Laboratories that record two-handed work for training robots need a dual-arm robot on a lift column. An operator steers it from a distance to a bench or shelf, where it handles boxes and tools. The laboratories own the robots, run them daily and pay for every repair, so their own technicians must be able to change a joint, a board or the battery with hand tools. It works indoors, at 10 to 35 °C, on hard floors among people.

One wrist carries a 90 × 25 × 25 mm stereo depth camera. The other carries a 116 × 32 × 34 mm camera with a moulded-on lead. Both are already in use. The existing 48 V dock has its contacts 82.5 mm above the floor.

About 100 robots are needed a year. The maker is a small robot builder with its own machining and sheet-metal shop. Its largest milling table is 1.2 m square, and it can spend no more than €5,000 on tooling for any one shape.

| Need | Target or limit |
|---|---|
| Load per arm at the tool face, gripper included | 5 kg |
| Tool face ahead of the base, arm level | at least 450 mm |
| Shoulder height adjustment | at least 800 mm, at 120 mm/s or more |
| Base, over everything fixed to it | at most 500 × 720 mm |
| Doorway passed with arms lowered | 800 × 2,000 mm |
| Mass | at most 175 kg |
| Driving speed | at least 1.2 m/s |
| Ramp, both loads at full reach | 5° |
| Door sill from rest, arms drawn in | 5 mm |
| Running time, 48 V battery | 3 h |
| Gripper interface | six M4 on a 49 mm circle |
| Emergency stop | IEC 60204-1, category 1 |
| Cost to build | at most €30,000 |

**Design reasoning**

**Ten kilograms in front of a small base**

The hardest case is both arms straight forward with 5 kg each and the lift at its top. The base may be only 500 × 720 mm, so I settle balance first.

The chest stands ahead of the column, with the shoulder pitch axes 255 mm forward of the wheel axle. An arm of 256 + 210 + 144 = 610 mm then puts its tool face 547 mm ahead of the base. If the chest sat over the axle, the same arm would reach only 292 mm.

The front casters touch the floor 205 mm ahead of the axle. The two loads pull forward about them with 100 N × 0.67 m = 67 N m. Two steel blocks of 7.7 kg under the rear of the deck give back 151 N × 0.43 m = 65 N m. A longer base would need less ballast but would spoil turning between benches. The mass limit leaves room for the blocks.

Two driven wheels and four casters on a rigid frame would let a driven wheel hang over a dip. Sprung wheels would let the tall body sway. I use two rockers, each with a drive wheel ahead of its pivot and a rear caster behind. The distances from pivot to contact are 75 and 172 mm, so the wheel takes 172/247 = 70% of its rocker's load. A hydraulic damper on each tail resists jerks and yields slowly on ramps. The hub motors give 2 × 8 N m / 0.0825 m = 194 N. A 5° ramp takes 167 kg × 9.81 × (0.087 + 0.02 for rolling) = 175 N.

**The column**

A telescopic mast would be shorter when lowered, but it needs a second set of guides. The 2 m doorway allows a fixed one: the column ends at 1,730 mm, and the raised head reaches 1,790 mm at its worst tilt.

The spine is a 6063 extrusion, 190 × 51.5 mm and 1,417 mm long. That is too long to lie straight on the milling table. Placed corner to corner it needs (1,417 + 190) × 0.71 = 1,140 mm each way, so both rail seats are milled in one set-up. The carriage runs on two size 15 rails with four blocks. The worst moment is 100 N at 0.8 m, 8.4 kg of arms at 0.53 m and 14 kg of chest and shoulders at 0.18 m, about 150 N m. Over 130 mm between blocks this is 1,150 N, shared by two blocks. Size 15 blocks carry kilonewtons.

A ball screw would need its own motor, brake and end bearings. A toothed belt on a 38-tooth pulley moves 304 mm a turn, so the arm's largest joint module can drive it. Its 60 N m gives 60 / 0.0484 = 1,240 N against some 400 N of moving weight. Half a turn a second gives 152 mm/s. The module is oversized here, but the laboratory stocks one spare for shoulder and lift. The price is that the chest hangs on one belt with no separate catch. The carriage must get one that grips the rails if it falls; its room and stopping force have to be worked out.

**Three sizes of joint**

Each module has a frameless motor, a strain-wave reducer, encoders and a driver board round a hollow stem. Needs are at the right arm, whose camera adapter moves the tool face 23 mm out:

| Joint | Needed, N m | Rated, N m |
|---|---|---|
| J1 | 46 × cos 45° = 33 | 60 |
| J2 | 50 N × 0.633 + 4.2 kg at 0.35 m = 46 | 60 |
| J3 | 50 N × 0.377 + 2.6 kg at 0.22 m = 24 | 30 |
| J4, J5 | 50 N × 0.167 + 1.3 = 9.6 | 10 |
| J6 | little with a centred load | 10 |

Motor torque times ratio is 0.8 × 100 = 80, 0.52 × 80 = 42 and 0.18 × 80 = 14 N m, which leaves a quarter or more for losses. Crossed-roller bearings in the reducers take the tilting loads. J1 to J3 and the lift have spring-applied brakes. On the large size, 0.6 × 100 = 60 N m holds the 46 N m. The 40 mm brake does not fit the small module's 38 mm bore, so J4 to J6 have none.

The arm bases point outward and 45° up. Level bases would put each shoulder 70 mm further out and load J1 with the full 46 N m.

**Links and covers at 100 a year**

The links are A356 sand castings, milled at their joints: 200 of each a year. A die-casting tool would pass the €5,000 limit, and milling hollow links from solid would waste most of the block. I split the upper arm at a screwed sleeve, so every casting has one open round end that supports its core. Module housings, shafts and flanges are turned aluminium.

The chassis is welded from 2 to 8 mm steel, laser-cut and folded, under an 8 mm deck. Column casing and front cover are extruded. Large covers are 3 mm ABS, bent or drawn over simple formers. Chest shells, head and small covers are printed in PA12, because their undercuts would need costly moulds. Reducers, motors, bearings, rails, belt, hub wheels, servos, cameras, computers and battery are bought.

**Leads**

Leads outside the arms would snag on shelves, so power, CAN and the right camera's lead run through the stems and twist there. J6 turns two full turns in a short stem, so it gets a slip ring. The left camera's moulded lead cannot be threaded through; it is taped outside with loops at wrist and shoulder. Whether they bear J6's two turns has to be tested, or its range cut. An energy chain of 45 mm bend radius takes two bundles to the carriage, and a channel in the right bracket leads them into the chest.

For a stop, the safety controller brakes arms, lift and wheels under power. It opens two relays in series after 0.5 s, and removes wheel torque after 1.5 s.

**Building and repairing**

Modules are built first. The chassis is then welded and wired, the column bolted to its deck, and the control box's rack set behind it. The arms are built on the chest frame from the base outward, with leads plugged at each joint. The chest hangs on two pins while its screws go in. Most covers come last. An arm's module comes out after its bands and radial screws; at a pitch joint, the cap and the axial screws under it come off first. For J1 the chest must also come off the column, its shells off the chest, and the glued shoulder trim off the arm base. The battery leaves downward on its plate, with the robot on blocks. A driver board comes off its module after three screws, but its motor and brake leads must be unsoldered; plugs for them have to be worked out.

**Check**

The model that follows still lacks the carriage's catch, a relay for the head's servos, stronger modules for J4 and J5, brakes for J4 to J6, hub motors with the torque for the sill, and locks for the dampers. All of them hold up its release.

- 5 kg per arm: not shown. A still load at the tool face takes an estimated 9.6 of 10 N m at J4 and J5. A load centred 50 mm further out adds 2.5 N m and exceeds the rating, so both need a stronger module; its room has to be worked out.
- Reach: met, 547 mm.
- Lift: met, 900 mm between the buffers and 890 mm between the limit switches, at 150 mm/s.
- Base: met, 446 × 641 mm.
- Doorway: met, about 610 mm wide with arms hanging, 1,790 mm high.
- Mass: met, 157 kg, which leaves 18 kg for the parts that it still lacks.
- Speed: not shown. 1.5 m/s with the arms drawn in takes 174 rpm, which the hub motor's maker must confirm.
- Ramp: to be tested. I estimate tipping at 8.7° with loaded arms out. Facing downhill, most of the weight is then on the front casters; the drive wheels' grip has to be worked out.
- Sill: missed. With 43% of the weight on the front casters, and 0.58 of that to lift a 75 mm wheel over 5 mm, it takes 157 kg × 9.81 × 0.43 × 0.58 = 384 N, against 194 N. The hub motors must give 16 N m each from rest, to be tested. With enough torque I estimate 6 mm with arms in, but under 3 mm with loads out. Casters caught at 0.55 m/s would then topple it, so loads are drawn in for travel and speed is held to 0.3 m/s otherwise.
- 3 h: to be tested. With both arms working throughout I count about 310 W before driving and converter losses, which take it past the 320 W that a 20 Ah battery's 960 Wh would allow. Casters and deck posts leave no room for a larger case, so the battery has nickel-based lithium cells, which hold 30 Ah in this one: 48 × 30 / 3 = 480 W. I estimate 34 W lost in converters at 90%. Driving without a pause takes 167 kg × 9.81 × 0.02 × 1.5 m/s = 49 W at the wheels, or 98 W at half efficiency. That makes 442 W in all. The battery is made up to 10.5 kg for balance. Its 13 cells in series are charged to 54.6 V; the laboratory must confirm that its dock gives this before the battery is ordered. The charging contacts sit at the dock's 82.5 mm.
- Gripper interface: met on the right. On the left the camera plate's screws take all six threads, so the gripper clamps through that 2 mm plate with longer screws, and must stay within 32 mm of the axis on the camera's side.
- Stop: missed, as the head's two servos keep their 12 V; category 1 by design for arms, lift and wheels, to be tested. The servos' supply must pass through a relay that opens with the others; its place and its leads have to be worked out. Afterwards a loaded hand sinks slowly, as the wrists have no brakes. J4 and J5 must get a smaller brake that holds at least (9.6 + 2.5) / 80 = 0.15 N m; room for it in forearm and wrist has to be worked out. At J6 the hand has no room for one, so a load gripped off its axis can still turn slowly. The hand must be lengthened for a brake, which adds to the torque at J4 and J5.
- Cost: not costed. Sand castings, extrusions, formed sheet and the shared lift module serve it. Patterns and dies must be quoted against the €5,000.
- 10 to 35 °C: not shown; the heat in joints and control box has to be worked out.
- Among people: not shown. Only the base's front has a contact edge; the forces of arms and lift on people have to be worked out.

A lasting push above an estimated 125 N at chest height leans the robot slowly on to its rocker stops. The dampers must lock while the wheel brakes are closed; a valve for that, its room and its leads have to be worked out, and the push that then topples it has to be tested.

design.py (build123d, millimetres) builds the pieces and their assembly, and ends with product, the parts list, where each made piece names the folder of its shop programs. Its other words: bodies: what moves as one, the first standing still; joins: how the copies of a body hold; joints: a tree, each at 0 in the pose drawn; stops: copies that meet at the end of a range; couples: gears, screws, belts and cables; followers: pushed along until they touch; rolls: how it runs on the floor; order: each copy with the way it comes from, and how far; show: about six seconds of the product at work; along: threaded on before the wire is fixed; slings: cloth or cord fast to two bodies; bends: pressed aside as the other moves; yearly: how many are made in a year; spec: the ratings, loads, sizes and flows of such a product; drives: what moves each axis; tools: tool points with their payload; harnesses: wires and cables with their ends, holds and runs, cut to length. Part 1 of 7:

FILE: design.py
"""Dual-arm robot on a lift column: chassis, column, control box, chest, head and two six-axis arms.

The pieces of one sub-assembly are built round that sub-assembly's origin, so that they share its screw patterns.
"""
import math
from bisect import bisect
from collections import defaultdict
from dataclasses import dataclass, replace
from functools import cache

from build123d import *


# ---------------------------------------------------------------- shop standards
UP, DOWN, FRONT, BACK, LEFT, RIGHT = (0, 0, 1), (0, 0, -1), (0, -1, 0), (0, 1, 0), (1, 0, 0), (-1, 0, 0)  # the robot's own left is +x
SIDES = (-1, 1)
SIDE_NAME = {-1: "right", 1: "left"}
TURNED_BACK = Rot(0, 180, 0)
CAP_HEAD, SUNK_HEAD, BUTTON_HEAD, HEADLESS, TAPPING, DOWEL = "ISO4762", "ISO10642", "ISO7380", "ISO4026", "TAPPING", "ISO 8734"
PITCH = {2: 0.4, 2.5: 0.45, 3: 0.5, 4: 0.7, 5: 0.8, 6: 1, 8: 1.25, 20: 1.5}
TAP_DRILL = {2: 1.6, 2.5: 2.05, 3: 2.5, 4: 3.3, 5: 4.2, 6: 5, 8: 6.8, 20: 18.5, 2.9: 2.3, 3.5: 2.8}
CLEARANCE = {2: 2.4, 2.5: 2.9, 3: 3.4, 4: 4.5, 5: 5.5, 6: 6.6, 8: 9, 2.9: 3.4, 3.5: 4.1}
CAP_HEAD_D = {2: 3.8, 2.5: 4.5, 3: 5.5, 4: 7, 5: 8.5, 6: 10, 8: 13}
COUNTERBORE = {2: 4.3, 2.5: 5, 3: 6.5, 4: 8.2, 5: 9.5, 6: 11, 8: 15, 2.9: 7, 3.5: 8.5}
SUNK_HEAD_RATIO = 2.24
PLAY, BOND, TIGHT = 0.04, 0.02, 0.06  # on the diameter of a pilot, of a bearing's seat with retaining compound, and of a press fit
DOWEL_FIT, DOWEL_PLAY = 0.01, 0.03  # a dowel is so much over its size and its seat so much under; the hole that slips over it is wider
DOWEL_SLOT = 1  # a slot over the second dowel of a pair is so much longer than wide
INSERT_D, INSERT_L = 5.6, 8  # M4 thread insert
# Machine screws are set with medium threadlocker
LEAD = 0.4  # lead-in chamfer
WALL = 3  # of plastic covers


@dataclass(frozen=True)
class Screws:
    """A pattern of like screws or dowels. Each seat is where a head bears and the way out; grip is the length that is clamped."""
    kind: str
    d: float
    length: float
    grip: float
    seats: tuple

    @property
    def size(self):
        return f"{'' if self.kind == TAPPING else 'M'}{self.d:g}x{self.length:g}"

    @property
    def planes(self):
        return [Plane(at, z_dir=out) for at, out in self.seats]

    def moved(self, place):
        return replace(self, seats=tuple((point(place, at), heading(place, out)) for at, out in self.seats))


def point(frame, at):
    return tuple(round(v, 4) for v in (frame * Pos(*at)).position)


def heading(frame, way):
    return tuple(round(v, 7) for v in (frame * Pos(*way)).position - frame.position)


def span(width, middle=0):
    return (middle - width / 2, middle + width / 2)


def polar(r, degrees, z=0):
    return (r * math.cos(math.radians(degrees)), r * math.sin(math.radians(degrees)), z)


def facing(out, places):
    return tuple((at, out) for at in places)


def bolt_circle(d, z, out, count=6, start=0):
    return facing(out, [polar(d / 2, start + k * 360 / count, z) for k in range(count)])


def radial(r, z, count, start=30):
    return tuple((polar(r, start + k * 360 / count, z), polar(1, start + k * 360 / count)) for k in range(count))


def both_sides(half):
    """A symmetric outline from its +x half."""
    return [*half, *[(-p[0], *p[1:]) for p in reversed(half) if p[0]]]


# ---------------------------------------------------------------- joint modules: z runs from the output face to the board
FLANGE_T, PILOT_H = 6, 2
SPLINE_END, RING_START = 11, 11.5  # the rigid spline's rim ends, the fixed ring begins
FLANGE_SCREW_Z = 3  # radial screws, under a band
ROLL_SPLIT_Z = RING_START  # where two links part
COLLAR_BAND = ROLL_SPLIT_Z - FLANGE_SCREW_Z
SHAFT_START, THIN_BEARING_W, BULKHEAD_T = 9, 4, 5
WINDING_H, SHIELD_T, BRAKE_H, BRAKE_D = 1.5, 0.5, 9, 40
KEY_W, KEY_L, KEY_DEPTH = 3, 8, 1.8  # DIN 6885 A
SHAFT_FLAT = 0.4  # drives the wave generator and the brake's hub
ENCODER_ROOM, ENCODER_DISC_D, ENCODER_RING_D = 7.5, 29, 20
BOARD_T, BOARD_HOLE, MOTOR_PAD_HOLE, COVER_T = 1.6, 12, 1.6, 2.5
LEAD_HOLE = 5.5  # for the motor's three leads
LEAD_CLAMP_D, LEAD_CLAMP_T, LEAD_SPIGOT = 16, 2, 2
STEM_RELIEF, STEM_SLIP = 0.2, 0.03  # under the stem's size: between its bearings, and at the rear seat
LINER_WALL, LINER_FLARE = 0.5, 0.8
SLIP_RING_L, SLIP_CORE_D, STAY_H = 26, 7, 1.5  # the capsule in the last joint's stem
SLIP_RING_ROWS = {"power": 2, "camera": 0, "signals": -2}  # the y at which its leads leave
WAVE_H, WAVE_FREE, WAVE_T = 0.8, 1.5, 0.25  # the wave washer behind the floating motor bearing: its height as fitted and free


@dataclass(frozen=True)
class Module:
    """One size of joint module, and the barrel of the link that holds it."""
    name: str
    d: float
    barrel_d: float
    reducer_end: float
    stack: float
    stator_bore: float
    shaft_d: float
    shaft_bearing_d: float
    stem_d: float
    stem_bearing_d: float
    cable_bore: float
    screw_d: float
    ring_screw_z: float  # the radial screws in the fixed ring stand 1.7 diameters or more from the link's end
    radial_count: int  # a roll joint takes them all, a barrel six
    band_w: float
    brake: bool
    ratio: int
    rated: float
    speed: float
    amps: float  # in the motor's leads, at the rated torque
    lead: str
    pins_in: int  # of the power plugs, 3 A each
    pins_out: int
    output_count: int
    BRAKE_LEAD = 138

    body_d = property(lambda m: m.d - 0.5)
    stator_d = property(lambda m: m.d - 14)  # also the pilots and the chambers
    bolt_d = property(lambda m: m.d - 7.2)  # leaves walls of 0.85 and 0.9 beside a counterbore
    stator_start = property(lambda m: m.reducer_end + BULKHEAD_T)
    rotor_start = property(lambda m: m.stator_start + WINDING_H)
    rotor_end = property(lambda m: m.rotor_start + m.stack)
    stator_end = property(lambda m: m.rotor_end + WINDING_H)
    rear_start = property(lambda m: m.stator_end + 1)
    rear_bearing = property(lambda m: m.rear_start - WAVE_H)
    front_end = property(lambda m: m.rear_start + PILOT_H)
    chamber = property(lambda m: m.rear_start + BULKHEAD_T)
    encoder = property(lambda m: m.chamber + BRAKE_H * m.brake)
    shaft_end = property(lambda m: m.encoder + 3.5)
    stem_end = property(lambda m: m.encoder + 5.5)
    board = property(lambda m: m.encoder + ENCODER_ROOM)
    end = property(lambda m: m.board + BOARD_T + COVER_T)
    mouth = property(lambda m: m.board + BOARD_T + STAY_H)  # where the leads leave the stem's liner or slip ring
    seat_y = property(lambda m: m.cable_bore / 2 - 2.2)
    sockets = property(lambda m: {ref: (min(m.lead_r - 2.5, 20), angle) for ref, angle in (("J1", 25), ("J2", -35), ("J3", 92), ("J4", -90))})  # power and signals, in and out
    lead_seats = property(lambda m: {"power": (0, m.seat_y, 2.9), "signals": (1.1, -m.seat_y, 1.4), "camera": (-0.65, -m.seat_y, 2.2)})  # x, y, d
    tube_band = property(lambda m: m.ring_screw_z - ROLL_SPLIT_Z)
    rebate = property(lambda m: m.ring_screw_z + m.band_w / 2 + 0.2)  # where a barrel's band seat ends
    relief_d = property(lambda m: m.barrel_d + 11)
    ear_relief_d = property(lambda m: m.barrel_d + 3)
    lead_r = property(lambda m: m.stator_d / 2 - 2.5)
    flats = property(lambda m: ((SHAFT_START, m.reducer_end - PILOT_H - 1), (m.chamber + 0.5, m.shaft_end))[:1 + m.brake])

    spline_screws = property(lambda m: Screws(CAP_HEAD, 2.5, 6, 2.8, bolt_circle(m.bolt_d, FLANGE_T - 2.8, DOWN, *((12, 15) if m.brake else (6, 0)))))
    reducer_screws = property(lambda m: Screws(CAP_HEAD, 2.5, 20, 16, bolt_circle(m.bolt_d, m.reducer_end + 16, UP)))
    rear_screws = property(lambda m: Screws(CAP_HEAD, 2.5, 12, 7, bolt_circle(m.bolt_d, m.front_end + 7, UP, 3, 30)))
    cover_screws = property(lambda m: Screws(SUNK_HEAD, 2, 8, BOARD_T + COVER_T, bolt_circle(m.bolt_d, m.end, UP, 3, 90)))
    brake_screws = property(lambda m: Screws(CAP_HEAD, 2.5, 10, 5.8, bolt_circle(BRAKE_D - 6, m.chamber + 5.8, UP, 2, 90)))
    output_screws = property(lambda m: Screws(SUNK_HEAD, 3, 8, WEB_T, bolt_circle(m.d - 20, -WEB_T, DOWN, m.output_count, 30 - 180 / m.output_count)))
    output_dowels = property(lambda m: Screws(DOWEL, 4 if m.brake else 3, 8, WEB_T, bolt_circle(m.d - 22, -WEB_T, DOWN, 3, 90 - 360 / m.output_count)[:2]))  # they carry the torque, and fit one way only
    barrel_screws = property(lambda m: m.radial_screws(m.ring_screw_z, m.barrel_d, 6))

    def radial_screws(self, z, link_d, count=None):
        seat = link_d / 2 - BAND_T - 0.1
        return Screws(SUNK_HEAD, self.screw_d, 10 if self.screw_d == 3 else 8, seat - self.d / 2, radial(seat, z, count or self.radial_count))


SMALL = Module("S", d=52, barrel_d=60, reducer_end=20, stack=10, stator_bore=24, shaft_d=17, shaft_bearing_d=23, stem_d=10, stem_bearing_d=15,
               cable_bore=8, screw_d=2.5, ring_screw_z=16, radial_count=6, band_w=6, brake=False, ratio=80, rated=10, speed=225, amps=2.3, lead="AWG22",
               pins_in=4, pins_out=4, output_count=6)
MEDIUM = Module("M", d=62, barrel_d=72, reducer_end=22, stack=14, stator_bore=30, shaft_d=20, shaft_bearing_d=27, stem_d=12, stem_bearing_d=18,
                cable_bore=10, screw_d=2.5, ring_screw_z=16.5, radial_count=6, band_w=6, brake=True, ratio=80, rated=30, speed=225, amps=7, lead="AWG18",
                pins_in=6, pins_out=4, output_count=6)
LARGE = replace(MEDIUM, name="L", d=72, barrel_d=84, reducer_end=26, stack=18, stator_bore=36, screw_d=3, ring_screw_z=17.5, radial_count=12, band_w=7, ratio=100, rated=60,
                speed=180, amps=10.5, lead="AWG16", pins_in=8, pins_out=8, output_count=12)
MODULES = (SMALL, MEDIUM, LARGE)

# ---------------------------------------------------------------- arms: a link's origin is on its pitch axis, z along it, y toward the cap
BASE_TO_J2, UPPER_ARM_L, FOREARM_L, HAND_L = 240.5, 256, 210, 144
J1_SPLIT, SPLICE, J4_SPLIT, J6_SPLIT = 100.5, 147.5, 121.5, 109.5  # from the pitch axes J2, J2, J3 and J5
ARM_MODULES = (LARGE, LARGE, MEDIUM, SMALL, SMALL, SMALL)
PITCH_JOINTS = (1, 2, 4)
ARM_RANGE = (178, 130, 135, 178, 128, 360)
ARM_POSE = {-1: (0, 97, 35, -62, -30, 95), 1: (2, -117, -21, 100, 0, -92)}
ARM_PAYLOAD = 5
GAP, BAND_T, BAND_SINK, WEB_T, WEB_HOLE = 0.5, 1, 1.5, 3.5, 20
UPPER_ARM_D, SLEEVE_L, SLEEVE_WALL = 70, 26, 6
SLEEVE_Z = SPLICE + (COLLAR_BAND - MEDIUM.tube_band) / 2
ARM_BASE_D, ARM_BASE_T, ARM_BASE_CIRCLE = 107, 8, 96
TOOL_CIRCLE, TOOL_PILOT_D, TOOL_SOCKET_D = 49, 32, 12
TOOL_BOARD_D, TOOL_BOARD_Z, TOOL_LEDGE_D, TOOL_LEAD_Z = 39, -9, 28, -17
TOOL_BOARD_FRAME = Pos(0, 0, TOOL_BOARD_Z) * TURNED_BACK
CAP_EDGE, CAP_CROWN, CAP_LEDGE = 1.5, 4, 3
CORE_PRINT = 25
BARREL_DRAFT = math.tan(math.radians(1.4))  # beside the mould's parting


@dataclass(frozen=True)
class Link:
    """A cast link between a pitch joint and a round end. Rows are z, half width, back, front and fullness; room is the cored hollow."""
    pitch: Module
    split: float  # y of the pitch joint's parting
    roll: Module
    length: float
    tube_d: float
    seat: float  # depth of the bore in the round end
    band: float  # from the round end to its band
    rows: tuple
    room: tuple

    end = property(lambda k: k.length - GAP / 2)
    output = property(lambda k: k.split + RING_START)  # y of the pitch module's output face
    cap_seat = property(lambda k: k.rows[0][3] - 3)
    pitch_frame = property(lambda k: Location(Plane((0, k.output, 0), x_dir=(0, 0, 1), z_dir=(0, -1, 0))))
    tube_screws = property(lambda k: k.roll.radial_screws(k.length - k.band, k.tube_d))

    @property
    def cap_screws(self):
        top = self.cap_seat + CAP_EDGE
        length = 2 * math.floor((top - self.output - 0.3) / 2)
        seat = self.output + 0.3 + length
        return Screws(SUNK_HEAD, 2, length, length + 0.3 - WEB_T, facing(BACK, [(s * (self.pitch.d / 2 - 7), seat, 0) for s in SIDES]))


SHOULDER = Link(LARGE, 19, LARGE, J1_SPLIT, LARGE.barrel_d, ROLL_SPLIT_Z, COLLAR_BAND,
                rows=((0, 42, -70, 38, 4.3), (16, 40, -69, 29, 4.2), (32, 33, -65, 18, 3.4), (46, 29, -58, 11, 2.6), (60, 30, -50, 18, 2.1), (74, 36, -44, 33, 2), (88, 42, -42, 42, 2)),
                room=((0, 33.5, -65.5, 30, 4.2), (16, 32.5, -64.5, 19, 4.2), (32, 28, -60, 9, 3.4), (46, 24.5, -53, 4, 2.6), (60, 25, -45, 12, 2.1), (74, 30, -38, 26, 2), (88, 33, -33, 33, 2)))
UPPER_ARM = Link(LARGE, 19, MEDIUM, SPLICE, UPPER_ARM_D, SLEEVE_L / 2 + SPLICE - SLEEVE_Z, MEDIUM.tube_band,
                 rows=((0, 42, 9, 49, 5), (16, 40, 9, 49, 4.5), (32, 32, 10, 47, 3.6), (48, 29, 10, 45, 2.8), (64, 30, -5, 41, 2.2), (80, 33, -25, 37, 2), (97, 35, -35, 35, 2)),
                 room=((24, 13, 35, 42, 3), (38, 16, 35, 42, 3), (50, 22, 19, 40, 2.5), (64, 25, 2, 36, 2.2), (80, 28, -19, 32, 2), (97, 29.5, -29.5, 29.5, 2)))
ELBOW = Link(MEDIUM, 16, MEDIUM, UPPER_ARM_L - SPLICE, UPPER_ARM_D, SLEEVE_L / 2 + SLEEVE_Z - SPLICE, COLLAR_BAND,
             rows=((0, 36, -63, 28, 4.5), (14, 34, -63, 24, 4.5), (28, 30, -61, 15, 3.5), (43, 28, -56, 6, 2.6), (60, 28, -49, 7, 2.1), (78, 31, -40, 24, 2), (95, 35, -35, 35, 2)),
             room=((0, 28.5, -59, 24, 4.5), (14, 27.5, -59, 16, 4.5), (28, 25.5, -57, 6, 3.5), (43, 24, -52, 0, 2.6), (60, 24, -44, 2, 2.1), (78, 26, -35, 18, 2), (95, 28, -28, 28, 2)))
FOREARM = Link(MEDIUM, 16, SMALL, J4_SPLIT, SMALL.barrel_d, SMALL.end + 0.5 - ROLL_SPLIT_Z, SMALL.tube_band,
               rows=((0, 36, 7, 44, 5), (14, 34, 7, 44, 4.5), (28, 28, 8, 42, 3.6), (43, 25, 9, 40, 2.7), (56, 25, -4, 37, 2.1), (70, 28, -22, 33, 2), (84, 30, -30, 30, 2)),
               room=((20, 11, 32, 38, 3), (33, 13, 32, 38, 3), (45, 18, 17, 35, 2.5), (56, 20.5, 3, 33, 2.1), (70, 23.5, -16, 27, 2), (84, 24, -24, 24, 2)))
WRIST = Link(SMALL, 11, SMALL, FOREARM_L - J4_SPLIT, SMALL.barrel_d, ROLL_SPLIT_Z, COLLAR_BAND,
             rows=((0, 30, -52, 20, 4.5), (12, 28.5, -52, 17, 4.5), (24, 25, -51, 10, 3.5), (36, 24, -47, 2, 2.6), (49, 24, -41, 7, 2.1), (62, 27, -34, 21, 2), (76, 30, -30, 30, 2)),
             room=((0, 23.5, -48, 16, 4.5), (12, 22.5, -48, 9, 4.5), (24, 21, -47, 2, 3.5), (36, 20, -43, -3, 2.6), (49, 20, -37, 2, 2.1), (62, 22, -29, 15, 2), (76, 23, -23, 23, 2)))
HAND = Link(SMALL, 11, SMALL, J6_SPLIT, SMALL.barrel_d, SMALL.end + 0.5 - ROLL_SPLIT_Z, SMALL.tube_band,
            rows=((0, 30, 3, 39, 5), (12, 28.5, 3, 39, 4.5), (24, 25, 4, 37, 3.5), (35, 23.5, 5, 36, 2.6), (46, 25, -8, 33, 2.1), (57, 28, -24, 31, 2), (68, 30, -30, 30, 2)),
            room=((16, 10, 27, 33, 3), (28, 12, 27, 33, 3), (37, 17, 14, 31, 2.5), (46, 20.5, 0, 29, 2.1), (57, 23.5, -17, 26, 2), (69, 24, -24, 24, 2)))
EARS = {"L": UPPER_ARM, "M": FOREARM, "S": HAND}

ARM_BASE_SCREWS = Screws(CAP_HEAD, 5, 16, ARM_BASE_T, bolt_circle(ARM_BASE_CIRCLE, ARM_BASE_T, UP))
ARM_BASE_DOWELS = Screws(DOWEL, 4, 12, 6, bolt_circle(ARM_BASE_CIRCLE, 6, UP, 3, 30)[:2])
TOOL_BOARD_SCREWS = Screws(CAP_HEAD, 2, 5, BOARD_T, bolt_circle(TOOL_BOARD_D - 6, BOARD_T, UP, 2))
J1_SCREWS = LARGE.radial_screws(BASE_TO_J2 - J1_SPLIT - LARGE.tube_band, LARGE.barrel_d)
TOOL_RING_SCREWS = SMALL.radial_screws(J6_SPLIT + ROLL_SPLIT_Z - FLANGE_SCREW_Z - HAND_L, SMALL.barrel_d)

# wrist cameras: the origin is the middle of the tool flange's face
DEPTH_CAMERA = (90, 25, 25)  # two M3 at 45 in its back
DEPTH_CAMERA_HOLES = 45
ADAPTER_D, ADAPTER_L, CAMERA_PLATE_T = 66, 23, 2
HOOD_W, HOOD_H, HOOD_L, HOOD_Y = 102, 33, 42, 49
CAMERA_SOCKET_Z, CAMERA_PLUG_T, CAMERA_PLUG_Z = -17, 4, (-36, -11)  # USB-C, in the camera's end
ADDED_CAMERA = (116, 32, 34)
ADDED_CAMERA_Y = 48
DEPTH_CAMERA_THREADS = Screws(CAP_HEAD, 3, 4, 0, facing(DOWN, [(s * DEPTH_CAMERA_HOLES / 2, 0, -DEPTH_CAMERA[2]) for s in SIDES]))
ADAPTER_SCREWS = Screws(CAP_HEAD, 4, 16, 9, bolt_circle(TOOL_CIRCLE, 9, UP))
ADAPTER_TOOL_HOLES = Screws(CAP_HEAD, 4, 8, 0, bolt_circle(TOOL_CIRCLE, ADAPTER_L, UP, start=30))
HOOD_SCREWS = Screws(TAPPING, 2.9, 9.5, CAMERA_PLATE_T, facing(UP, [(s * 33, HOOD_Y - HOOD_H / 2 - 2, CAMERA_PLATE_T) for s in SIDES]))
WRIST_CAMERA_SCREWS = Screws(CAP_HEAD, 3, 6, WALL, facing(DOWN, [(s * DEPTH_CAMERA_HOLES / 2, HOOD_Y, -DEPTH_CAMERA[2] - WALL) for s in SIDES]))
ADDED_PLATE_SCREWS = Screws(BUTTON_HEAD, 4, 8, CAMERA_PLATE_T, bolt_circle(TOOL_CIRCLE, CAMERA_PLATE_T, UP))
ADDED_CAMERA_SCREWS = Screws(BUTTON_HEAD, 4, 8, CAMERA_PLATE_T, facing(DOWN, [(s * 35, ADDED_CAMERA_Y, 0) for s in SIDES]))

# ---------------------------------------------------------------- chassis: the origin is on the floor between the wheels
CHASSIS_W, CHASSIS_L, CHASSIS_R, OVERALL_W = 404, 620, 50, 446
SKIRT_Z, LID_Z, DECK_Z, DECK_T, DECK_COVER_Z = 33, 194, 240, 8, 265
DECK_TOP = DECK_Z + DECK_T
SKIRT_SEAM_Y, LID_T = -20, 1.5
SKIRT_TOP = {-1: LID_Z - LID_T, 1: DECK_Z - 0.5}
DECK_OPENING = both_sides([(60, -180, 10), (92, -149, 10), (126, -70, 10), (126, 195, 20)])
ARCH_R, ARCH_FACE_R, ARCH_Z = 95, 82, 95
WHEEL_D, WHEEL_W, TRACK = 165, 42, 344
AXLE_Z = WHEEL_D / 2
CASTER_D, CASTER_W, CASTER_TRAIL, CASTER_X, CASTER_Y = 75, 45, 21, 127, 226
CASTERS = [(sx * CASTER_X, sy * CASTER_Y) for sy in SIDES for sx in SIDES]
PAN_T, PAN_R, PAN_W, PAN_L, PAN_Z, WELL_L, SHELF_Z = 6, 8, 370, 590, 35, 310, 104
FLOOR_TOP, SHELF_TOP = PAN_Z + PAN_T, SHELF_Z + PAN_T
CHEEK_X, CHEEK_T, CHEEK_TOP = 120, 8, LID_Z - LID_T
REAR_SHELF_W, REAR_WALL_W, HATCH_W, HATCH_Y = 182, 2 * CHEEK_X + CHEEK_T, 170, (60, 230)
# Each swing arm is a rocker, with a drive wheel before its pivot and a rear caster behind: the wheels carry two fifths of the weight, and no spring lifts the chassis
SWING_X, SWING_T, SWING_H, SWING_END, PIVOT_Y, STOP_Y = CHEEK_X + CHEEK_T + 0.2, 18, 54, 160, 75, -48
PIVOT_D, PIVOT_SPIGOT, PIVOT_HEAD_D, STOP_TRAVEL, WASHER_T = 16, 12, 32, 10, 1.6  # all six wheels stay down across a step of 20
STOP_SLEEVE_D = 22
STOP_SLOT = (STOP_SLEEVE_D + 2 * STOP_TRAVEL, STOP_SLEEVE_D + 2)
# A hydraulic damper bears on each tail, set to 5 mm/s at 400 N: against a jerk the rear casters stand rigid, and on a ramp they give way
DAMPER_Y, DAMPER_D, DAMPER_L, DAMPER_STROKE, DAMPER_BUTTON, DAMPER_NUT_T = 185, 20, 70, 20, 5, 6
TAIL_TOP = SHELF_Z + 10
DAMPER_NOSE = TAIL_TOP + DAMPER_BUTTON + DAMPER_STROKE / 2
CASTER_PLATE, CASTER_PLATE_T, CASTER_HOLES, CASTER_BRACKET_T = 68, 6.5, 56, TAIL_TOP - SHELF_Z
WEIGHT_SIZE, WEIGHT_X, WEIGHT_Y = (80, 125, 100), 140, 227  # the counterweights balance both arms with their loads at full reach
BATTERY_W, BATTERY_L, BATTERY_H, BRIDGE_T, BRIDGE_TOP = 170, 250, 125, 2, 166
BATTERY_TOP, PAN_HOLE_AT = PAN_Z + BATTERY_H, (20, -195, SHELF_TOP)
POST_D, POSTS = 25, [(s * 103, y) for y in (-120, -70, 120) for s in SIDES]
BLOCK_X, BLOCK_Y, BLOCK_REAR_Y, BLOCK_W = 174, (-172, -232), 111, 24
EDGE_END_Y, EDGE_LEAD_AT = -245, (-36, -CHASSIS_L / 2, SKIRT_Z + 7)  # of the contact edge
BUMPER_T, BUMPER_INSET, BUMPER_END_Y = 5, WALL + 0.5, EDGE_END_Y + 3  # the steel behind it
CORNER_TRIM_H, CORNER_TRIM_T, CORNER_TRIM_END = 7, 1.5, 12
DOCK_W, DOCK_Z, DOCK_DEPTH = 130, (50, 115), 40
DOCK_NOTCH_W = DOCK_W + 20
CHASSIS_CAMERA_Y, CHASSIS_CAMERA_Z, LIDAR_Y, LIDAR_D = WALL + 2.5 - CHASSIS_L / 2, 137, -268, 54
GRIP_Y, GRIP_W, GRIP_Z, GRIP_DEPTH, GRIP_SLOT, GRILLE_Y, GRILLE_Z = 183, 42, (80, 190), 13, (11, 82), 243, 158
LID_GRILLE_AT, LID_HOLE_AT = (160, 218), (175, -100)
MAIN_SWITCH_AT, START_BUTTON_AT = (0, CHASSIS_L / 2, 213), (CHASSIS_W / 2, 60, 220)
REAR_PANEL = {name: (x, *MAIN_SWITCH_AT[1:]) for name, x in (("Release button", -80), ("Tow switch", -42), ("Charge socket", 45))}  # beside the main switch
PANEL_HOLE = 22.3  # IEC 60947-5-1

CASTER_SCREWS = Screws(CAP_HEAD, 6, 12, CASTER_PLATE_T, facing(DOWN, [(x, y, SHELF_Z - CASTER_PLATE_T) for x in span(CASTER_HOLES) for y in span(CASTER_HOLES)]))
POST_SCREWS = Screws(CAP_HEAD, 8, 20, PAN_T, facing(DOWN, [(x, y, PAN_Z) for x, y in POSTS]))
DECK_SCREWS = Screws(SUNK_HEAD, 6, 20, DECK_T, facing(UP, [(x, y, DECK_TOP) for x, y in POSTS]))
HUB_SCREWS = Screws(CAP_HEAD, 5, 20, 12, bolt_circle(36, SWING_T - 12, DOWN, 4, 45))  # z runs outward from the swing arm's inner face
PIVOT_SCREWS = Screws(CAP_HEAD, 6, 20, WASHER_T + 0.5, facing(DOWN, [(y, 0, -0.2 - CHEEK_T - WASHER_T) for y in (PIVOT_Y, STOP_Y)]))
CASTER_BRACKET_SCREWS = Screws(CAP_HEAD, 6, 25, CASTER_BRACKET_T, facing(UP, [(0, SWING_END - y, TAIL_TOP) for y in (12, 32, 52)]))
WEIGHT_SCREWS = Screws(SUNK_HEAD, 8, 25, DECK_T, facing(UP, [(0, s * 40, DECK_TOP) for s in SIDES]))
DAMPER_THREAD = Screws(HEADLESS, DAMPER_D, DAMPER_L, DECK_Z - WEIGHT_SIZE[2] - DAMPER_NOSE, facing(DOWN, [(0, DAMPER_Y - WEIGHT_Y, DAMPER_NOSE)]))  # M20 x 1.5
WEIGHTS = [Pos(s * WEIGHT_X, WEIGHT_Y) for s in SIDES]
BATTERY_PLATE_SCREWS = Screws(SUNK_HEAD, 6, 12, PAN_T, facing(DOWN, [(s * 100, y, PAN_Z - PAN_T) for s in SIDES for y in (-95, 0, 95)]))
BLOCK_SCREW = Screws(CAP_HEAD, 4, 12, PAN_T, facing(DOWN, [(0, 0, -PAN_T)]))
LID_SCREWS = Screws(BUTTON_HEAD, 4, 12, LID_Z - CHEEK_TOP, facing(UP, [(s * (CHEEK_X + CHEEK_T / 2), y, LID_Z) for s in SIDES for y in (-138, -76)]))

# ---------------------------------------------------------------- column and lift
COLUMN_BACK, COLUMN_FRONT, COLUMN_TOP, COLUMN_W, COLUMN_FRONT_W = -10, -150, 1680, 221, 192
CASING_L, SEAM_Z, CAP_TOP, FRONT_CAMERA_Z, REAR_CAMERA_Z = 1249.5, 428, 1730, 1702, 1600
RAIL_X, SLOT_W, SLOT_TOP, STRIP_W, STRIP_T = 77, 17, 1632, 23, 0.5
COVER_HALF, COVER_CROWN, COVER_Z, COVER_RIB_X = RAIL_X - SLOT_W / 2, -169, 364, 48
LIFT_STROKE, LIFT_TOP, CHEST_Z, CHEST_Y = 900, 1648, 1355, -255  # heights of the chest's top
FOOT_T, TOP_PLATE_T, CASING_RIB_Y, CASING_RIB_W, CASING_PLAY = 15, 8, -35, 8, 0.8  # the play is on each side of the spine
FOOT_TOP = DECK_TOP + FOOT_T
SPINE_W, SPINE_BACK, SPINE_FRONT, DUCT_W, SPINE_WEB = 190, COLUMN_BACK - WALL, -60, 50, (-52, -42)
RAIL_W, RAIL_H, RAIL_PITCH, SLIDER_W, SLIDER_L, SLIDER_H, SLIDER_HOLES = 15, 15, 60, 34, 61.4, 28, 26  # size 15 profile rail
RAIL_PAD_W, RAIL_PAD_H, RAIL_SEAT, SLIDER_SINK = 26, 4.5, SPINE_FRONT - 2.5, 0.5  # the seats of rails and blocks are milled, each against a shoulder
CARRIAGE_W, CARRIAGE_T, CARRIAGE_HOLD_X, CARRIAGE_Z, SLIDER_Z = 190, 12, 42, (-240, -40), (-205, -75)  # below the chest's top
CARRIAGE_BACK = RAIL_SEAT - SLIDER_H + SLIDER_SINK
CARRIAGE_FRONT = CARRIAGE_BACK - CARRIAGE_T
RAIL_Z = (LIFT_TOP - LIFT_STROKE + CARRIAGE_Z[0], LIFT_TOP + CARRIAGE_Z[1])
BRACKET_T, BRACKET_Z, BRACKET_END, CABLE_WAY_Z, CABLE_WAY_DEPTH = 14, (-226, -47), -179, (-198, -75), 10.5
BUFFER_D, BUFFER_L, BUFFER_SLEEVE = 20, 40, 14
BELT_PITCH, PULLEY_TEETH, BELT_Y, BELT_T = 8, 38, (-80, -65), 2  # HTD 8M
GROOVE_DEPTH, GROOVE_R, GROOVE_FLANK, TOOTH_TIP_R = 3.6, 2.65, 7, 1  # the groove for that belt, ISO 13050 H8M
PULLEY_D = round(BELT_PITCH * PULLEY_TEETH / math.pi - 1.37, 1)
PULLEY_Z, IDLER_Z, LIFT_FACE_Y, LIFT_BRACKET_Y, LIFT_BRACKET_W, LIFT_BRACKET_TOP = 322, 1610, -82, (-147, -122), 110, 388
IDLER_BEARING, IDLER_SPIGOT, IDLER_HEAD_D, IDLER_WASHER_T, TAKE_UP = (15, 35, 15.9), 16, 20, 2, 6  # the tensioner travels so far each way
CLAMP_Z, CLAMP_TEETH, CLAMP_T, JAW_T = -192, 12, 4, 19  # seven teeth hold the belt's upper end, five its lower
CLAMP_L, CARRIAGE_MID = CLAMP_TEETH * BELT_PITCH, sum(CARRIAGE_Z) / 2
CHAIN_R, CHAIN_H, CHAIN_Y, CHAIN_HOLD_Z, GUIDE_T, GUIDE_W = 45, 19, (-133.5, -120.5), -62, 8, 30
CHAIN_FIXED_Z = LIFT_TOP - LIFT_STROKE / 2 + CHAIN_HOLD_Z
CHAIN_MID_Y, CHAIN_L, CHAIN_TAB, CHAIN_BORE = sum(CHAIN_Y) / 2, 640, 2, 7.8
FIXED_TAB_W, MOVING_TAB_Y = 18, CHAIN_MID_Y + (GUIDE_W - CHAIN_TAB) / 2  # the chain's end brackets
CABLE_HOLE_D, CABLE_HOLE_Z, CABLE_WINDOW_W, CABLE_WINDOW_Z = 25, (405, 440), 60, (410, 458)
LIMIT_LEAD = 5  # the jaw's end reaches a switch so far before the carriage meets its buffers
LIMIT_Z = (LIFT_TOP - LIFT_STROKE + CLAMP_Z - CLAMP_L // 2 + LIMIT_LEAD, LIFT_TOP + CLAMP_Z + CLAMP_L // 2 - LIMIT_LEAD)
LIFT_FRAME = Location(Plane((0, LIFT_FACE_Y, PULLEY_Z), x_dir=UP, z_dir=FRONT))
CARRIAGE_FRAME, FIXED_CLAMP_AT = Pos(0, 0, CHEST_Z), Pos(CHAIN_R, CHAIN_MID_Y, CHAIN_FIXED_Z)

SPINE_CORNERS = [(s * x, y) for s in SIDES for x in (DUCT_W / 2 + 6.5, SPINE_W / 2 - 6.5) for y in (SPINE_FRONT + 7, SPINE_BACK - 6.5)]
SPINE_SCREWS = Screws(CAP_HEAD, 6, 25, 8, facing(DOWN, [(x, y, FOOT_TOP - 8) for x, y in SPINE_CORNERS]))
TOP_SCREWS = Screws(SUNK_HEAD, 6, 20, TOP_PLATE_T, facing(UP, [(x, y, COLUMN_TOP + TOP_PLATE_T) for x, y in SPINE_CORNERS if abs(x) < DUCT_W and y < -30]))
FOOT_SCREWS = Screws(CAP_HEAD, 8, 16, 8, facing(UP, [(s * x, y, DECK_TOP + 8) for s in SIDES for x, y in ((108, -44), (76, -98), (74, -136))]))
RAIL_SCREWS = Screws(CAP_HEAD, 4, 20, 9.7, facing(FRONT, [(0, RAIL_SEAT - 9.7, z) for z in range(RAIL_Z[0] + 10, RAIL_Z[1], RAIL_PITCH)]))
SLIDER_SCREWS = Screws(CAP_HEAD, 4, 16, CARRIAGE_T - SLIDER_SINK, facing(FRONT, [(x, CARRIAGE_FRONT, z) for x in span(SLIDER_HOLES) for z in span(SLIDER_HOLES)]))
SLIDER_SHOULDERS = (SLIDER_W / 2 - RAIL_X, RAIL_X - SLIDER_W / 2 - 0.5)  # the right blocks lie against theirs, the left ones find their place
SLIDERS = [Pos(s * RAIL_X, 0, z) for s in SIDES for z in SLIDER_Z]
BRACKET_SCREWS = Screws(CAP_HEAD, 6, 16, 5, facing(BACK, [(s * RAIL_X, CARRIAGE_FRONT + 5, z) for s in SIDES for z in (BRACKET_Z[0] + 12, BRACKET_Z[1] - 12)]))
BUFFER_SCREWS = Screws(CAP_HEAD, 6, 50, BUFFER_L, facing(FRONT, [(s * RAIL_X, RAIL_SEAT - BUFFER_L, z) for z in (RAIL_Z[0] - BUFFER_D / 2, RAIL_Z[1] + BUFFER_D / 2) for s in SIDES]))
CLAMP_SCREWS = Screws(CAP_HEAD, 5, 16, 6, facing(FRONT, [(36.5, CARRIAGE_BACK - 6, CLAMP_Z + z) for z in (-30, 0, 30)]))
JAW_SCREWS = Screws(CAP_HEAD, 4, 25, JAW_T + BELT_T, facing(RIGHT, [(PULLEY_D / 2 - JAW_T, CARRIAGE_BACK + 5.5, CLAMP_Z + s * z) for s in SIDES for z in (14, 41)]))
PULLEY_TEETH_Z, PULLEY_FLANGE_D, PULLEY_FLANGE_T = (LIFT_FACE_Y - BELT_Y[1] - 0.5, LIFT_FACE_Y - BELT_Y[0] + 0.5), 102, 2
PULLEY_FLANGE_SCREWS = Screws(SUNK_HEAD, 3, 8, PULLEY_FLANGE_T, bolt_circle(80, PULLEY_TEETH_Z[0] - PULLEY_FLANGE_T, DOWN, 4, 45))
LIFT_FLANGE_Z = LIFT_FACE_Y - LIFT_BRACKET_Y[1]
LIFT_SLEEVE_SCREWS = Screws(CAP_HEAD, 5, 16, ARM_BASE_T, bolt_circle(ARM_BASE_CIRCLE, LIFT_FLANGE_Z - ARM_BASE_T, DOWN))
LIFT_BRACKET_SCREWS = Screws(CAP_HEAD, 8, 20, 6, facing(DOWN, [(s * x, sum(LIFT_BRACKET_Y) / 2, FOOT_TOP - 6) for s in SIDES for x in (25, 44)]))
TENSIONER_SCREWS = Screws(BUTTON_HEAD, 6, 16, 8, facing(FRONT, [(s * 12, SPINE_FRONT, IDLER_Z - 72) for s in SIDES]))
JACK_SCREW = Screws(CAP_HEAD, 5, 45, 30, facing(UP, [(0, SPINE_FRONT + 4, COLUMN_TOP + TOP_PLATE_T)]))
IDLER_SCREW = Screws(BUTTON_HEAD, 8, 20, IDLER_WASHER_T + 0.4, facing(UP, [(0, 0, IDLER_BEARING[2] / 2 + IDLER_WASHER_T)]))  # the axle is short, so that it clamps the bearing
GUIDE_TOP_SCREWS = Screws(CAP_HEAD, 4, 16, TOP_PLATE_T, facing(UP, [((LIFT_BRACKET_W + GUIDE_T) / 2, CHAIN_MID_Y + s * 8, COLUMN_TOP + TOP_PLATE_T) for s in SIDES]))
GUIDE_FOOT_SCREWS = Screws(CAP_HEAD, 4, 16, GUIDE_T, facing(LEFT, [(LIFT_BRACKET_W / 2 + GUIDE_T, -134, z) for z in (312, 362)]))
FIXED_CLAMP_SCREWS = Screws(CAP_HEAD, 3, 25, 20 - CHAIN_TAB, facing(RIGHT, [(CHAIN_R - 10 + CHAIN_TAB, CHAIN_MID_Y, CHAIN_FIXED_Z + s * 5) for s in SIDES]))
MOVING_CLAMP_SCREWS = Screws(CAP_HEAD, 4, 50, 40, facing(FRONT, [(-CHAIN_R + s * 9, CARRIAGE_FRONT - 40, CHAIN_HOLD_Z - 18) for s in SIDES]))
CASING_SCREWS = Screws(SUNK_HEAD, 3, 10, WALL, facing(BACK, [(s * 60, COLUMN_BACK, z) for s in SIDES for z in (760, 1200, 1640)]))
CASING_SIDE_SCREWS = Screws(HEADLESS, 4, 12, 0, tuple(((s * (SPINE_W / 2 + 12), CASING_RIB_Y, z), (s, 0, 0)) for s in SIDES for z in range(865, COLUMN_TOP, 260)))
COVER_TOP_SCREWS = Screws(CAP_HEAD, 3, 16, TOP_PLATE_T, facing(UP, [(s * COVER_RIB_X, -151, COLUMN_TOP + TOP_PLATE_T) for s in SIDES]))
COVER_FOOT_SCREWS = Screws(SUNK_HEAD, 3, 20, 12, facing(FRONT, [(s * COVER_RIB_X, LIFT_BRACKET_Y[0] - 12, COVER_Z + 9) for s in SIDES]))
CAP_SCREWS = Screws(CAP_HEAD, 4, 12, 4, facing(UP, [(s * 40, -85, COLUMN_TOP + TOP_PLATE_T + 4) for s in SIDES]))

# ---------------------------------------------------------------- control box: rows are z, half widths at front, middle and back, and the back's y
BOX_TOP, BULGE_Y = 711, -199
TRIM, TRIM_GAP = 6, 0.2  # the formed shells run on so far past their edges, and are trimmed so much short
GLUE_LINE = 0.18  # under the fairings
SCOOP_R, VENT_W = 88, 4
FAIRING_ROWS = ((DECK_COVER_Z - TRIM, 122, 184, 166, 237), (275, 113, 160, 142, 218), (292, 108, 146, 129, 207), (321, 106, 138, 121, 200), (375, 105.4, 134, 116, 190), (SEAM_Z + TRIM, 105, 131, 114, 181))
HOOD_ROWS = ((SEAM_Z - TRIM, 105.6, 131.5, 114, 183), (490, 104.3, 128, 111, 174), (515, 103.8, 127, 111, 161), (528, 103.5, 126.5, 111.5, 148), (560, 102.9, 125, 113, 116), (573, 102.6, 124.3, 113.5, 103),
             (610, 101.9, 122.5, 113.5, 87), (BOX_TOP + TRIM, 99.8, 118, 109, 80))  # the cheeks' front edges have draft
HOOD_OPENING = both_sides([(95.3, COLUMN_FRONT - 10, 4), (113.2, COLUMN_BACK + 0.6, 16)])
PORT_WINDOW, PORT_NUT_Z = (90, 24), -5.6
VENTS = [[(0, y, 299 + 8 * k) for y in (21, 71)] for k in range(5)]
HOOD_SLITS = [[(0, COLUMN_BACK, z) for z in (SEAM_Z + 14, 638)]]
TRAY_W, TRAY_Y, TRAY_H, TRAY_WALL = 380, (-304, -155), 85, 2.5
RACK_W, RACK_T, RACK_TOP, RACK_FOOT = 208, 2, BOX_TOP - WALL, 34
STOP_BUTTON_AT = (0, 36, BOX_TOP)
SAFETY_LINK = ("CONTROL", "GND", "TESTA", "STOPA", "TESTB", "STOPB", "COILA", "COILB", "MIRROR", "RUN")  # the pins between safety controller and stop board
FAN, FAN_T, FAN_HOLE, FAN_X, FAN_BACK, FAN_Z, FAN_SEAL_T = 60, 25, 54, 54, 71.5, 650, (10.2, 5.8)
FANS = [Pos(s * FAN_X, 0, FAN_Z) for s in SIDES]
FAN_SLOTS = [[(s * FAN_X + end * (math.sqrt((FAN_HOLE / 2) ** 2 - z ** 2) - VENT_W), FAN_BACK, FAN_Z + z) for end in SIDES] for s in SIDES for z in range(-21, 22, 7)]
FAIRING_SEAM, FAIRING_SEAM_D, FAIRING_SEAM_DEPTH = ((119, 276), (97, SEAM_Z + 4)), 3, 0.5  # y and z of its ends
HOOD_TAB_Y, HOOD_TAB_Z = 138, 419
FAIRING_BLOCK_Y, FAIRING_BLOCK_Z, FAIRING_BLOCK_TILT = span(60, COLUMN_BACK), 277, 43  # a screw on each side of the fairings' seam
BOX_BEND_R, SCALLOP_R, SCALLOP_DEPTH, SCALLOP_Z = 150, 25, 2.5, 598
STOP_BOARD, STOP_BOARD_Z, STANDOFF_H = (190, 70), 605, 8
PORT_FRAME = Location(Plane((0, 132, 544), x_dir=(1, 0, 0), z_dir=(0, 1, 1)))
DECK_COVER_SCREWS = {end: Screws(SUNK_HEAD, 3, 25, DECK_COVER_Z - DECK_TOP, facing(UP, [(s * x, y, DECK_COVER_Z) for s in SIDES for x, y in places]))
                     for end, places in ((-1, ((170, -62), (150, -270))), (1, ((184, 20), (184, 250))))}
BOX_HOOD_SCREWS = Screws(BUTTON_HEAD, 3, 8, WALL, facing(UP, [(s * 70, 11, BOX_TOP) for s in SIDES]))
SHELL_SCREW = Screws(SUNK_HEAD, 4, 10, WALL + 0.25, facing(DOWN, [(0, 0, -WALL)]))
RACK_SCREWS = Screws(CAP_HEAD, 5, 8, RACK_T, facing(UP, [(x, 22, DECK_TOP + RACK_T) for x in (-85, 0, 85)]))
STOP_BOARD_FRAME = Location(Plane((0, STANDOFF_H, STOP_BOARD_Z), x_dir=(-1, 0, 0), z_dir=BACK))
STOP_BOARD_SCREWS = Screws(CAP_HEAD, 3, 6, BOARD_T, facing(UP, [(sx * (STOP_BOARD[0] / 2 - 5), sy * (STOP_BOARD[1] / 2 - 5), BOARD_T) for sx in (-1, 0, 1) for sy in SIDES]))
FAN_SCREWS = Screws(BUTTON_HEAD, 4, 8, RACK_T, facing(BACK, [(x, FAN_BACK + RACK_T, z) for x in span(50) for z in span(50)]))
FAN_BRACKET_SCREWS = Screws(BUTTON_HEAD, 3, 8, RACK_T, facing(FRONT, [(s * 12, 0, 22) for s in SIDES]))
PORT_SCREWS = Screws(BUTTON_HEAD, 3, 8, 2, facing(UP, [(s * 50, 0, 2) for s in SIDES]))

# ---------------------------------------------------------------- chest: the origin is the middle of its top, in the arms' plane
CHEST_FRAME = Pos(0, CHEST_Y, CHEST_Z)
J2_X, J2_Z, SHOULDER_ANGLE = 229, 21, 45
CHEST_H, CHEST_BASE_T, TRIM_D, TRIM_T, TRIM_END = 274, 7, 100, 8, 105  # the trim ends so far from J2
# z, half width, front, back, fullness in front and behind, widest line
CHEST_ROWS = ((-CHEST_H, 126, -68, 84, 2.9, 8, 0), (-230, 128, -70, 84, 2.9, 8, 0), (-185, 136, -71, 84, 2.8, 8, 0), (-140, 154, -72, 84, 2.6, 7, 0),
              (-90, 188, -72, 84, 2.2, 5, 0), (-50, 226, -72, 84, 2, 4, 0), (6, 286, -72, 84, 2, 3.5, 0))
# x, front, back, top, fullness in front and behind: the line of the shoulders
YOKE_ROWS = ((0, -78, 92, 0, 4.5, 6), (85, -78, 92, 0, 3.2, 6), (108, -78, 92, -7, 2.4, 5), (128, -78, 92, -19, 2.1, 4), (150, -78, 92, -23, 2.1, 4), (204, -78, 92, -23, 2.1, 4))
YOKE_DEPTH = 120
V_PANEL = ((100, 10), (52, -100, 300), (26, -200, 100), (26, -247, 25))
SLITS, GRILLE_CHEST_Z = ((101, -39), (72, -84)), -220
BACK_PLATE_Y = (BRACKET_END - CHEST_Y - 8, BRACKET_END - CHEST_Y)
FRAME_FRONT, FRAME_BOTTOM, FRAME_WALL, FRAME_RIDGE, FRAME_FLOOR, PAD_L = -48, -204, 10, 16, 13, 112
CAMERA_LEAD_HOLE = (112, 83.6, -75)  # in the back, for the left wrist camera's lead
NECK_Y, TILT_Z, HEAD_Z, HEAD_TILT = -15, 34, 68, 25
SERVO_L, SERVO_W, SERVO_H, SERVO_AXIS, HORN_D, HORN_T = 40, 21.4, 51.1, 10, 20, 4
SERVO_CASE = SERVO_H - 2 * HORN_T - 1
TURNTABLE_D, TURNTABLE_Z, TURNTABLE_TOP, NECK_HOLE = 84, -6, 13, 72
NECK_SHELF_Z, NECK_SHELF_T = TURNTABLE_Z - SERVO_H / 2 - SERVO_CASE / 2, 3
YOKE_T, YOKE_W, YOKE_H = 2, 22, 30
HEAD_W, HEAD_H, HEAD_Y, RIM_T, NECK_W, NECK_DEPTH, NECK_R, NECK_BLEND = 150, 52, (-47, 42), 6, 66, (-18, 27), 5, 8
PAN_SERVO_FRAME = Location(Plane((0, NECK_Y, TURNTABLE_Z - SERVO_H / 2), x_dir=FRONT, z_dir=UP))
TILT_SERVO_FRAME = Location(Plane((0, NECK_Y, TILT_Z), x_dir=DOWN, z_dir=LEFT))
HEAD_FRAME = Pos(0, NECK_Y, TILT_Z) * Rot(-HEAD_TILT, 0, 0)


def arm_base_frame(side):
    x, z, _ = polar(1, SHOULDER_ANGLE)
    along = Vector(side * x, 0, z)
    return Location(Plane(Vector(side * J2_X, 0, J2_Z) - along * BASE_TO_J2, x_dir=Vector(FRONT).cross(along), z_dir=along))


CHEST_SCREWS = Screws(CAP_HEAD, 8, 20, 8, facing(FRONT, [(x, BACK_PLATE_Y[0], z) for (x, _, z), _ in BRACKET_SCREWS.seats]))
CHEST_PINS = Screws(DOWEL, 6, 20, 10, facing(FRONT, [(s * RAIL_X, BACK_PLATE_Y[1] - 10, CABLE_WAY_Z[1] + 5.5) for s in SIDES]))  # the chest hangs on them while its screws go in
GABLE_TOP = point(arm_base_frame(1), (PAD_L / 2, 0, 0))[2]

RIDGE_Z, FRAME_FLOOR_Z = round(GABLE_TOP - FRAME_RIDGE / 2, 1), FRAME_BOTTOM + FRAME_FLOOR / 2
FRAME_SCREWS = Screws(SUNK_HEAD, 6, 25, 8, facing(BACK, [(s * x, BACK_PLATE_Y[1], z) for x, z in ((12, RIDGE_Z), (50, FRAME_FLOOR_Z)) for s in SIDES]))
FRAME_DOWELS = Screws(DOWEL, 6, 20, 7, facing(BACK, [(s * 30, BACK_PLATE_Y[0] + 7, FRAME_FLOOR_Z) for s in SIDES]))
NECK_SHELF_SCREWS = Screws(CAP_HEAD, 4, 10, NECK_SHELF_T, facing(FRONT, [(s * 11, BACK_PLATE_Y[0] - NECK_SHELF_T, -80) for s in SIDES]))
BACK_SHELL_SCREWS = Screws(SUNK_HEAD, 4, 16, 7.5, facing(BACK, [(s * 40, BACK_PLATE_Y[1] + 7.5, z) for s in SIDES for z in (-75, -170)]))
FRONT_SHELL_SCREWS = Screws(TAPPING, 3.5, 13, 4, facing(BACK, [(s * x, 4, z) for s in SIDES for x, z in ((135, -158), (118, -234))]))
CHEST_BASE_SCREWS = Screws(TAPPING, 3.5, 13, 3, facing(DOWN, [(s * x, y, -CHEST_H - 3) for s in SIDES for x, y in ((70, -55), (117, 35))]))
SERVO_FOOT_SCREWS = Screws(CAP_HEAD, 2.5, 8, NECK_SHELF_T, facing(DOWN, [(24, s * 6.5, -SERVO_CASE / 2 - NECK_SHELF_T) for s in SIDES]))
SERVO_END_SCREWS = Screws(CAP_HEAD, 2.5, 8, 3, facing((1, 0, 0), [(SERVO_L - SERVO_AXIS + 3, 0, s * 18) for s in SIDES]))
HORN_SCREWS = Screws(CAP_HEAD, 2, 5, 2, bolt_circle(14, SERVO_H / 2 + 2, UP, 4, 45))
IDLER_HORN_SCREWS = Screws(CAP_HEAD, 2, 5, 2, bolt_circle(14, -SERVO_H / 2 - 2, DOWN, 4, 45))
TILT_HORN_FRAME = Location(Plane((0, 0, 0), x_dir=DOWN, z_dir=LEFT))
YOKE_SCREWS = Screws(TAPPING, 2.9, 9.5, YOKE_T, facing(DOWN, [(s * 12, 0, YOKE_H - YOKE_T) for s in SIDES]))
HEAD_CAMERA_FRAME = Location(Plane((0, HEAD_Y[0] - RIM_T + 1, HEAD_Z), x_dir=(1, 0, 0), z_dir=FRONT))
HEAD_CAMERA_SCREWS = replace(DEPTH_CAMERA_THREADS, length=8, grip=4).moved(HEAD_CAMERA_FRAME * Pos(0, 0, -4))
CHASSIS_CAMERA_FRAME = Location(Plane((0, CHASSIS_CAMERA_Y, CHASSIS_CAMERA_Z), x_dir=(1, 0, 0), z_dir=FRONT))
CHASSIS_CAMERA_SCREWS = replace(DEPTH_CAMERA_THREADS, length=6, grip=2).moved(CHASSIS_CAMERA_FRAME * Pos(0, 0, -2))
LIDAR_Z, SENSOR_WALL_Y = 162, CHASSIS_CAMERA_Y + DEPTH_CAMERA[2]
LIDAR_SCREWS = Screws(CAP_HEAD, 3, 6, 2, facing(DOWN, [(s * 22, LIDAR_Y - 26, LIDAR_Z - 2) for s in SIDES]))
SENSOR_BRACKET_SCREWS = Screws(CAP_HEAD, 4, 8, 2, facing(UP, [(s * 25, -225, SHELF_TOP + 2) for s in SIDES]))

# ---------------------------------------------------------------- bought units in boxes
# the mouth that each kind of plug needs: along its row, across it, and deep
SOCKET_SIZE = {"RJ45": (11.9, 7, 13), "USB-A": (12.5, 5.1, 12), "USB-C": (8.4, 2.6, 6.5), "HDMI": (14, 4.6, 9), "barrel": (5.6, 5.6, 9.5), "XT60 2": (14, 7, 8), "XT30 2": (10.7, 5.7, 6),
               "Micro-Fit 2x4": (13.4, 7.4, 6), "Micro-Fit 2x5": (16.4, 7.4, 6), "JST XH 2": (8, 6.2, 5), "JST XH 3": (10.5, 6.2, 5), "JST XH 4": (13, 6.2, 5), "JST PH 2": (6.3, 5, 4.5),
               "JST PH 3": (8.3, 5, 4.5), "JST PH 4": (10.3, 5, 4.5)}


@dataclass(frozen=True)
class Unit:
    """A bought unit: its box, the screws that hold it (into it if tapped, else through it), and its sockets as kind, mouth, way out and row."""
    bought: str
    grams: float
    finish: str
    box: tuple
    screws: Screws
    tapped: bool
    sockets: dict

    origin = property(lambda u: Pos(*(sum(ends) / 2 for ends in u.box)))


def on_shelf(bought, grams, finish, x, y, height, sockets):
    screws = Screws(BUTTON_HEAD, 4, 12, PAN_T, facing(DOWN, [(x[0] + 10, y[1] - 10, SHELF_Z), (x[1] - 10, y[1] - 10, SHELF_Z)]))
    top = SHELF_TOP + height
    return Unit(bought, grams, finish, (x, y, (SHELF_TOP, top)), screws, True, {n: (by, (u, v, top), UP, LEFT) for n, (by, u, v) in sockets.items()})


def on_rack(bought, grams, finish, x, sockets, z=(290, 416), depth=79):
    middle, face = sum(x) / 2, RACK_T + depth
    screws = Screws(BUTTON_HEAD, 4, 8, RACK_T, facing(FRONT, [(middle, 0, z[0] + 15), (middle, 0, z[1] - 15)]))
    return Unit(bought, grams, finish, (x, (RACK_T, face), z), screws, True, {n: (by, (middle, face, at), BACK, UP) for n, (by, at) in sockets.items()})


def arm_controller(x):
    return on_rack("arm controller 12 V, Ethernet, two CAN FD ports with 1 A logic supply and brake release line, stop input", 400, "black anodised aluminium", x,
                   {"power": ("JST XH 2", 302), "net": ("RJ45", 329), "stop": ("JST XH 3", 349), "can": ("JST PH 4", 379), "lift": ("JST PH 4", 365), "low": ("JST PH 3", 393), "high": ("JST PH 3", 407)})


def ultrasonic_sensor(side):
    x = span(32, side * 182)
    screws = Screws(CAP_HEAD, 3, 6, LID_T, facing(DOWN, [(side * 182 + s * 9, -58, LID_Z - LID_T) for s in SIDES]))
    return Unit("ultrasonic sensor 5 V, 3 m", 25, "dark grey plastic", (x, (-66, -28), (LID_Z, LID_Z + 23)), screws, True, {"data": ("JST PH 4", (side * 182, -42, LID_Z), DOWN, LEFT)})
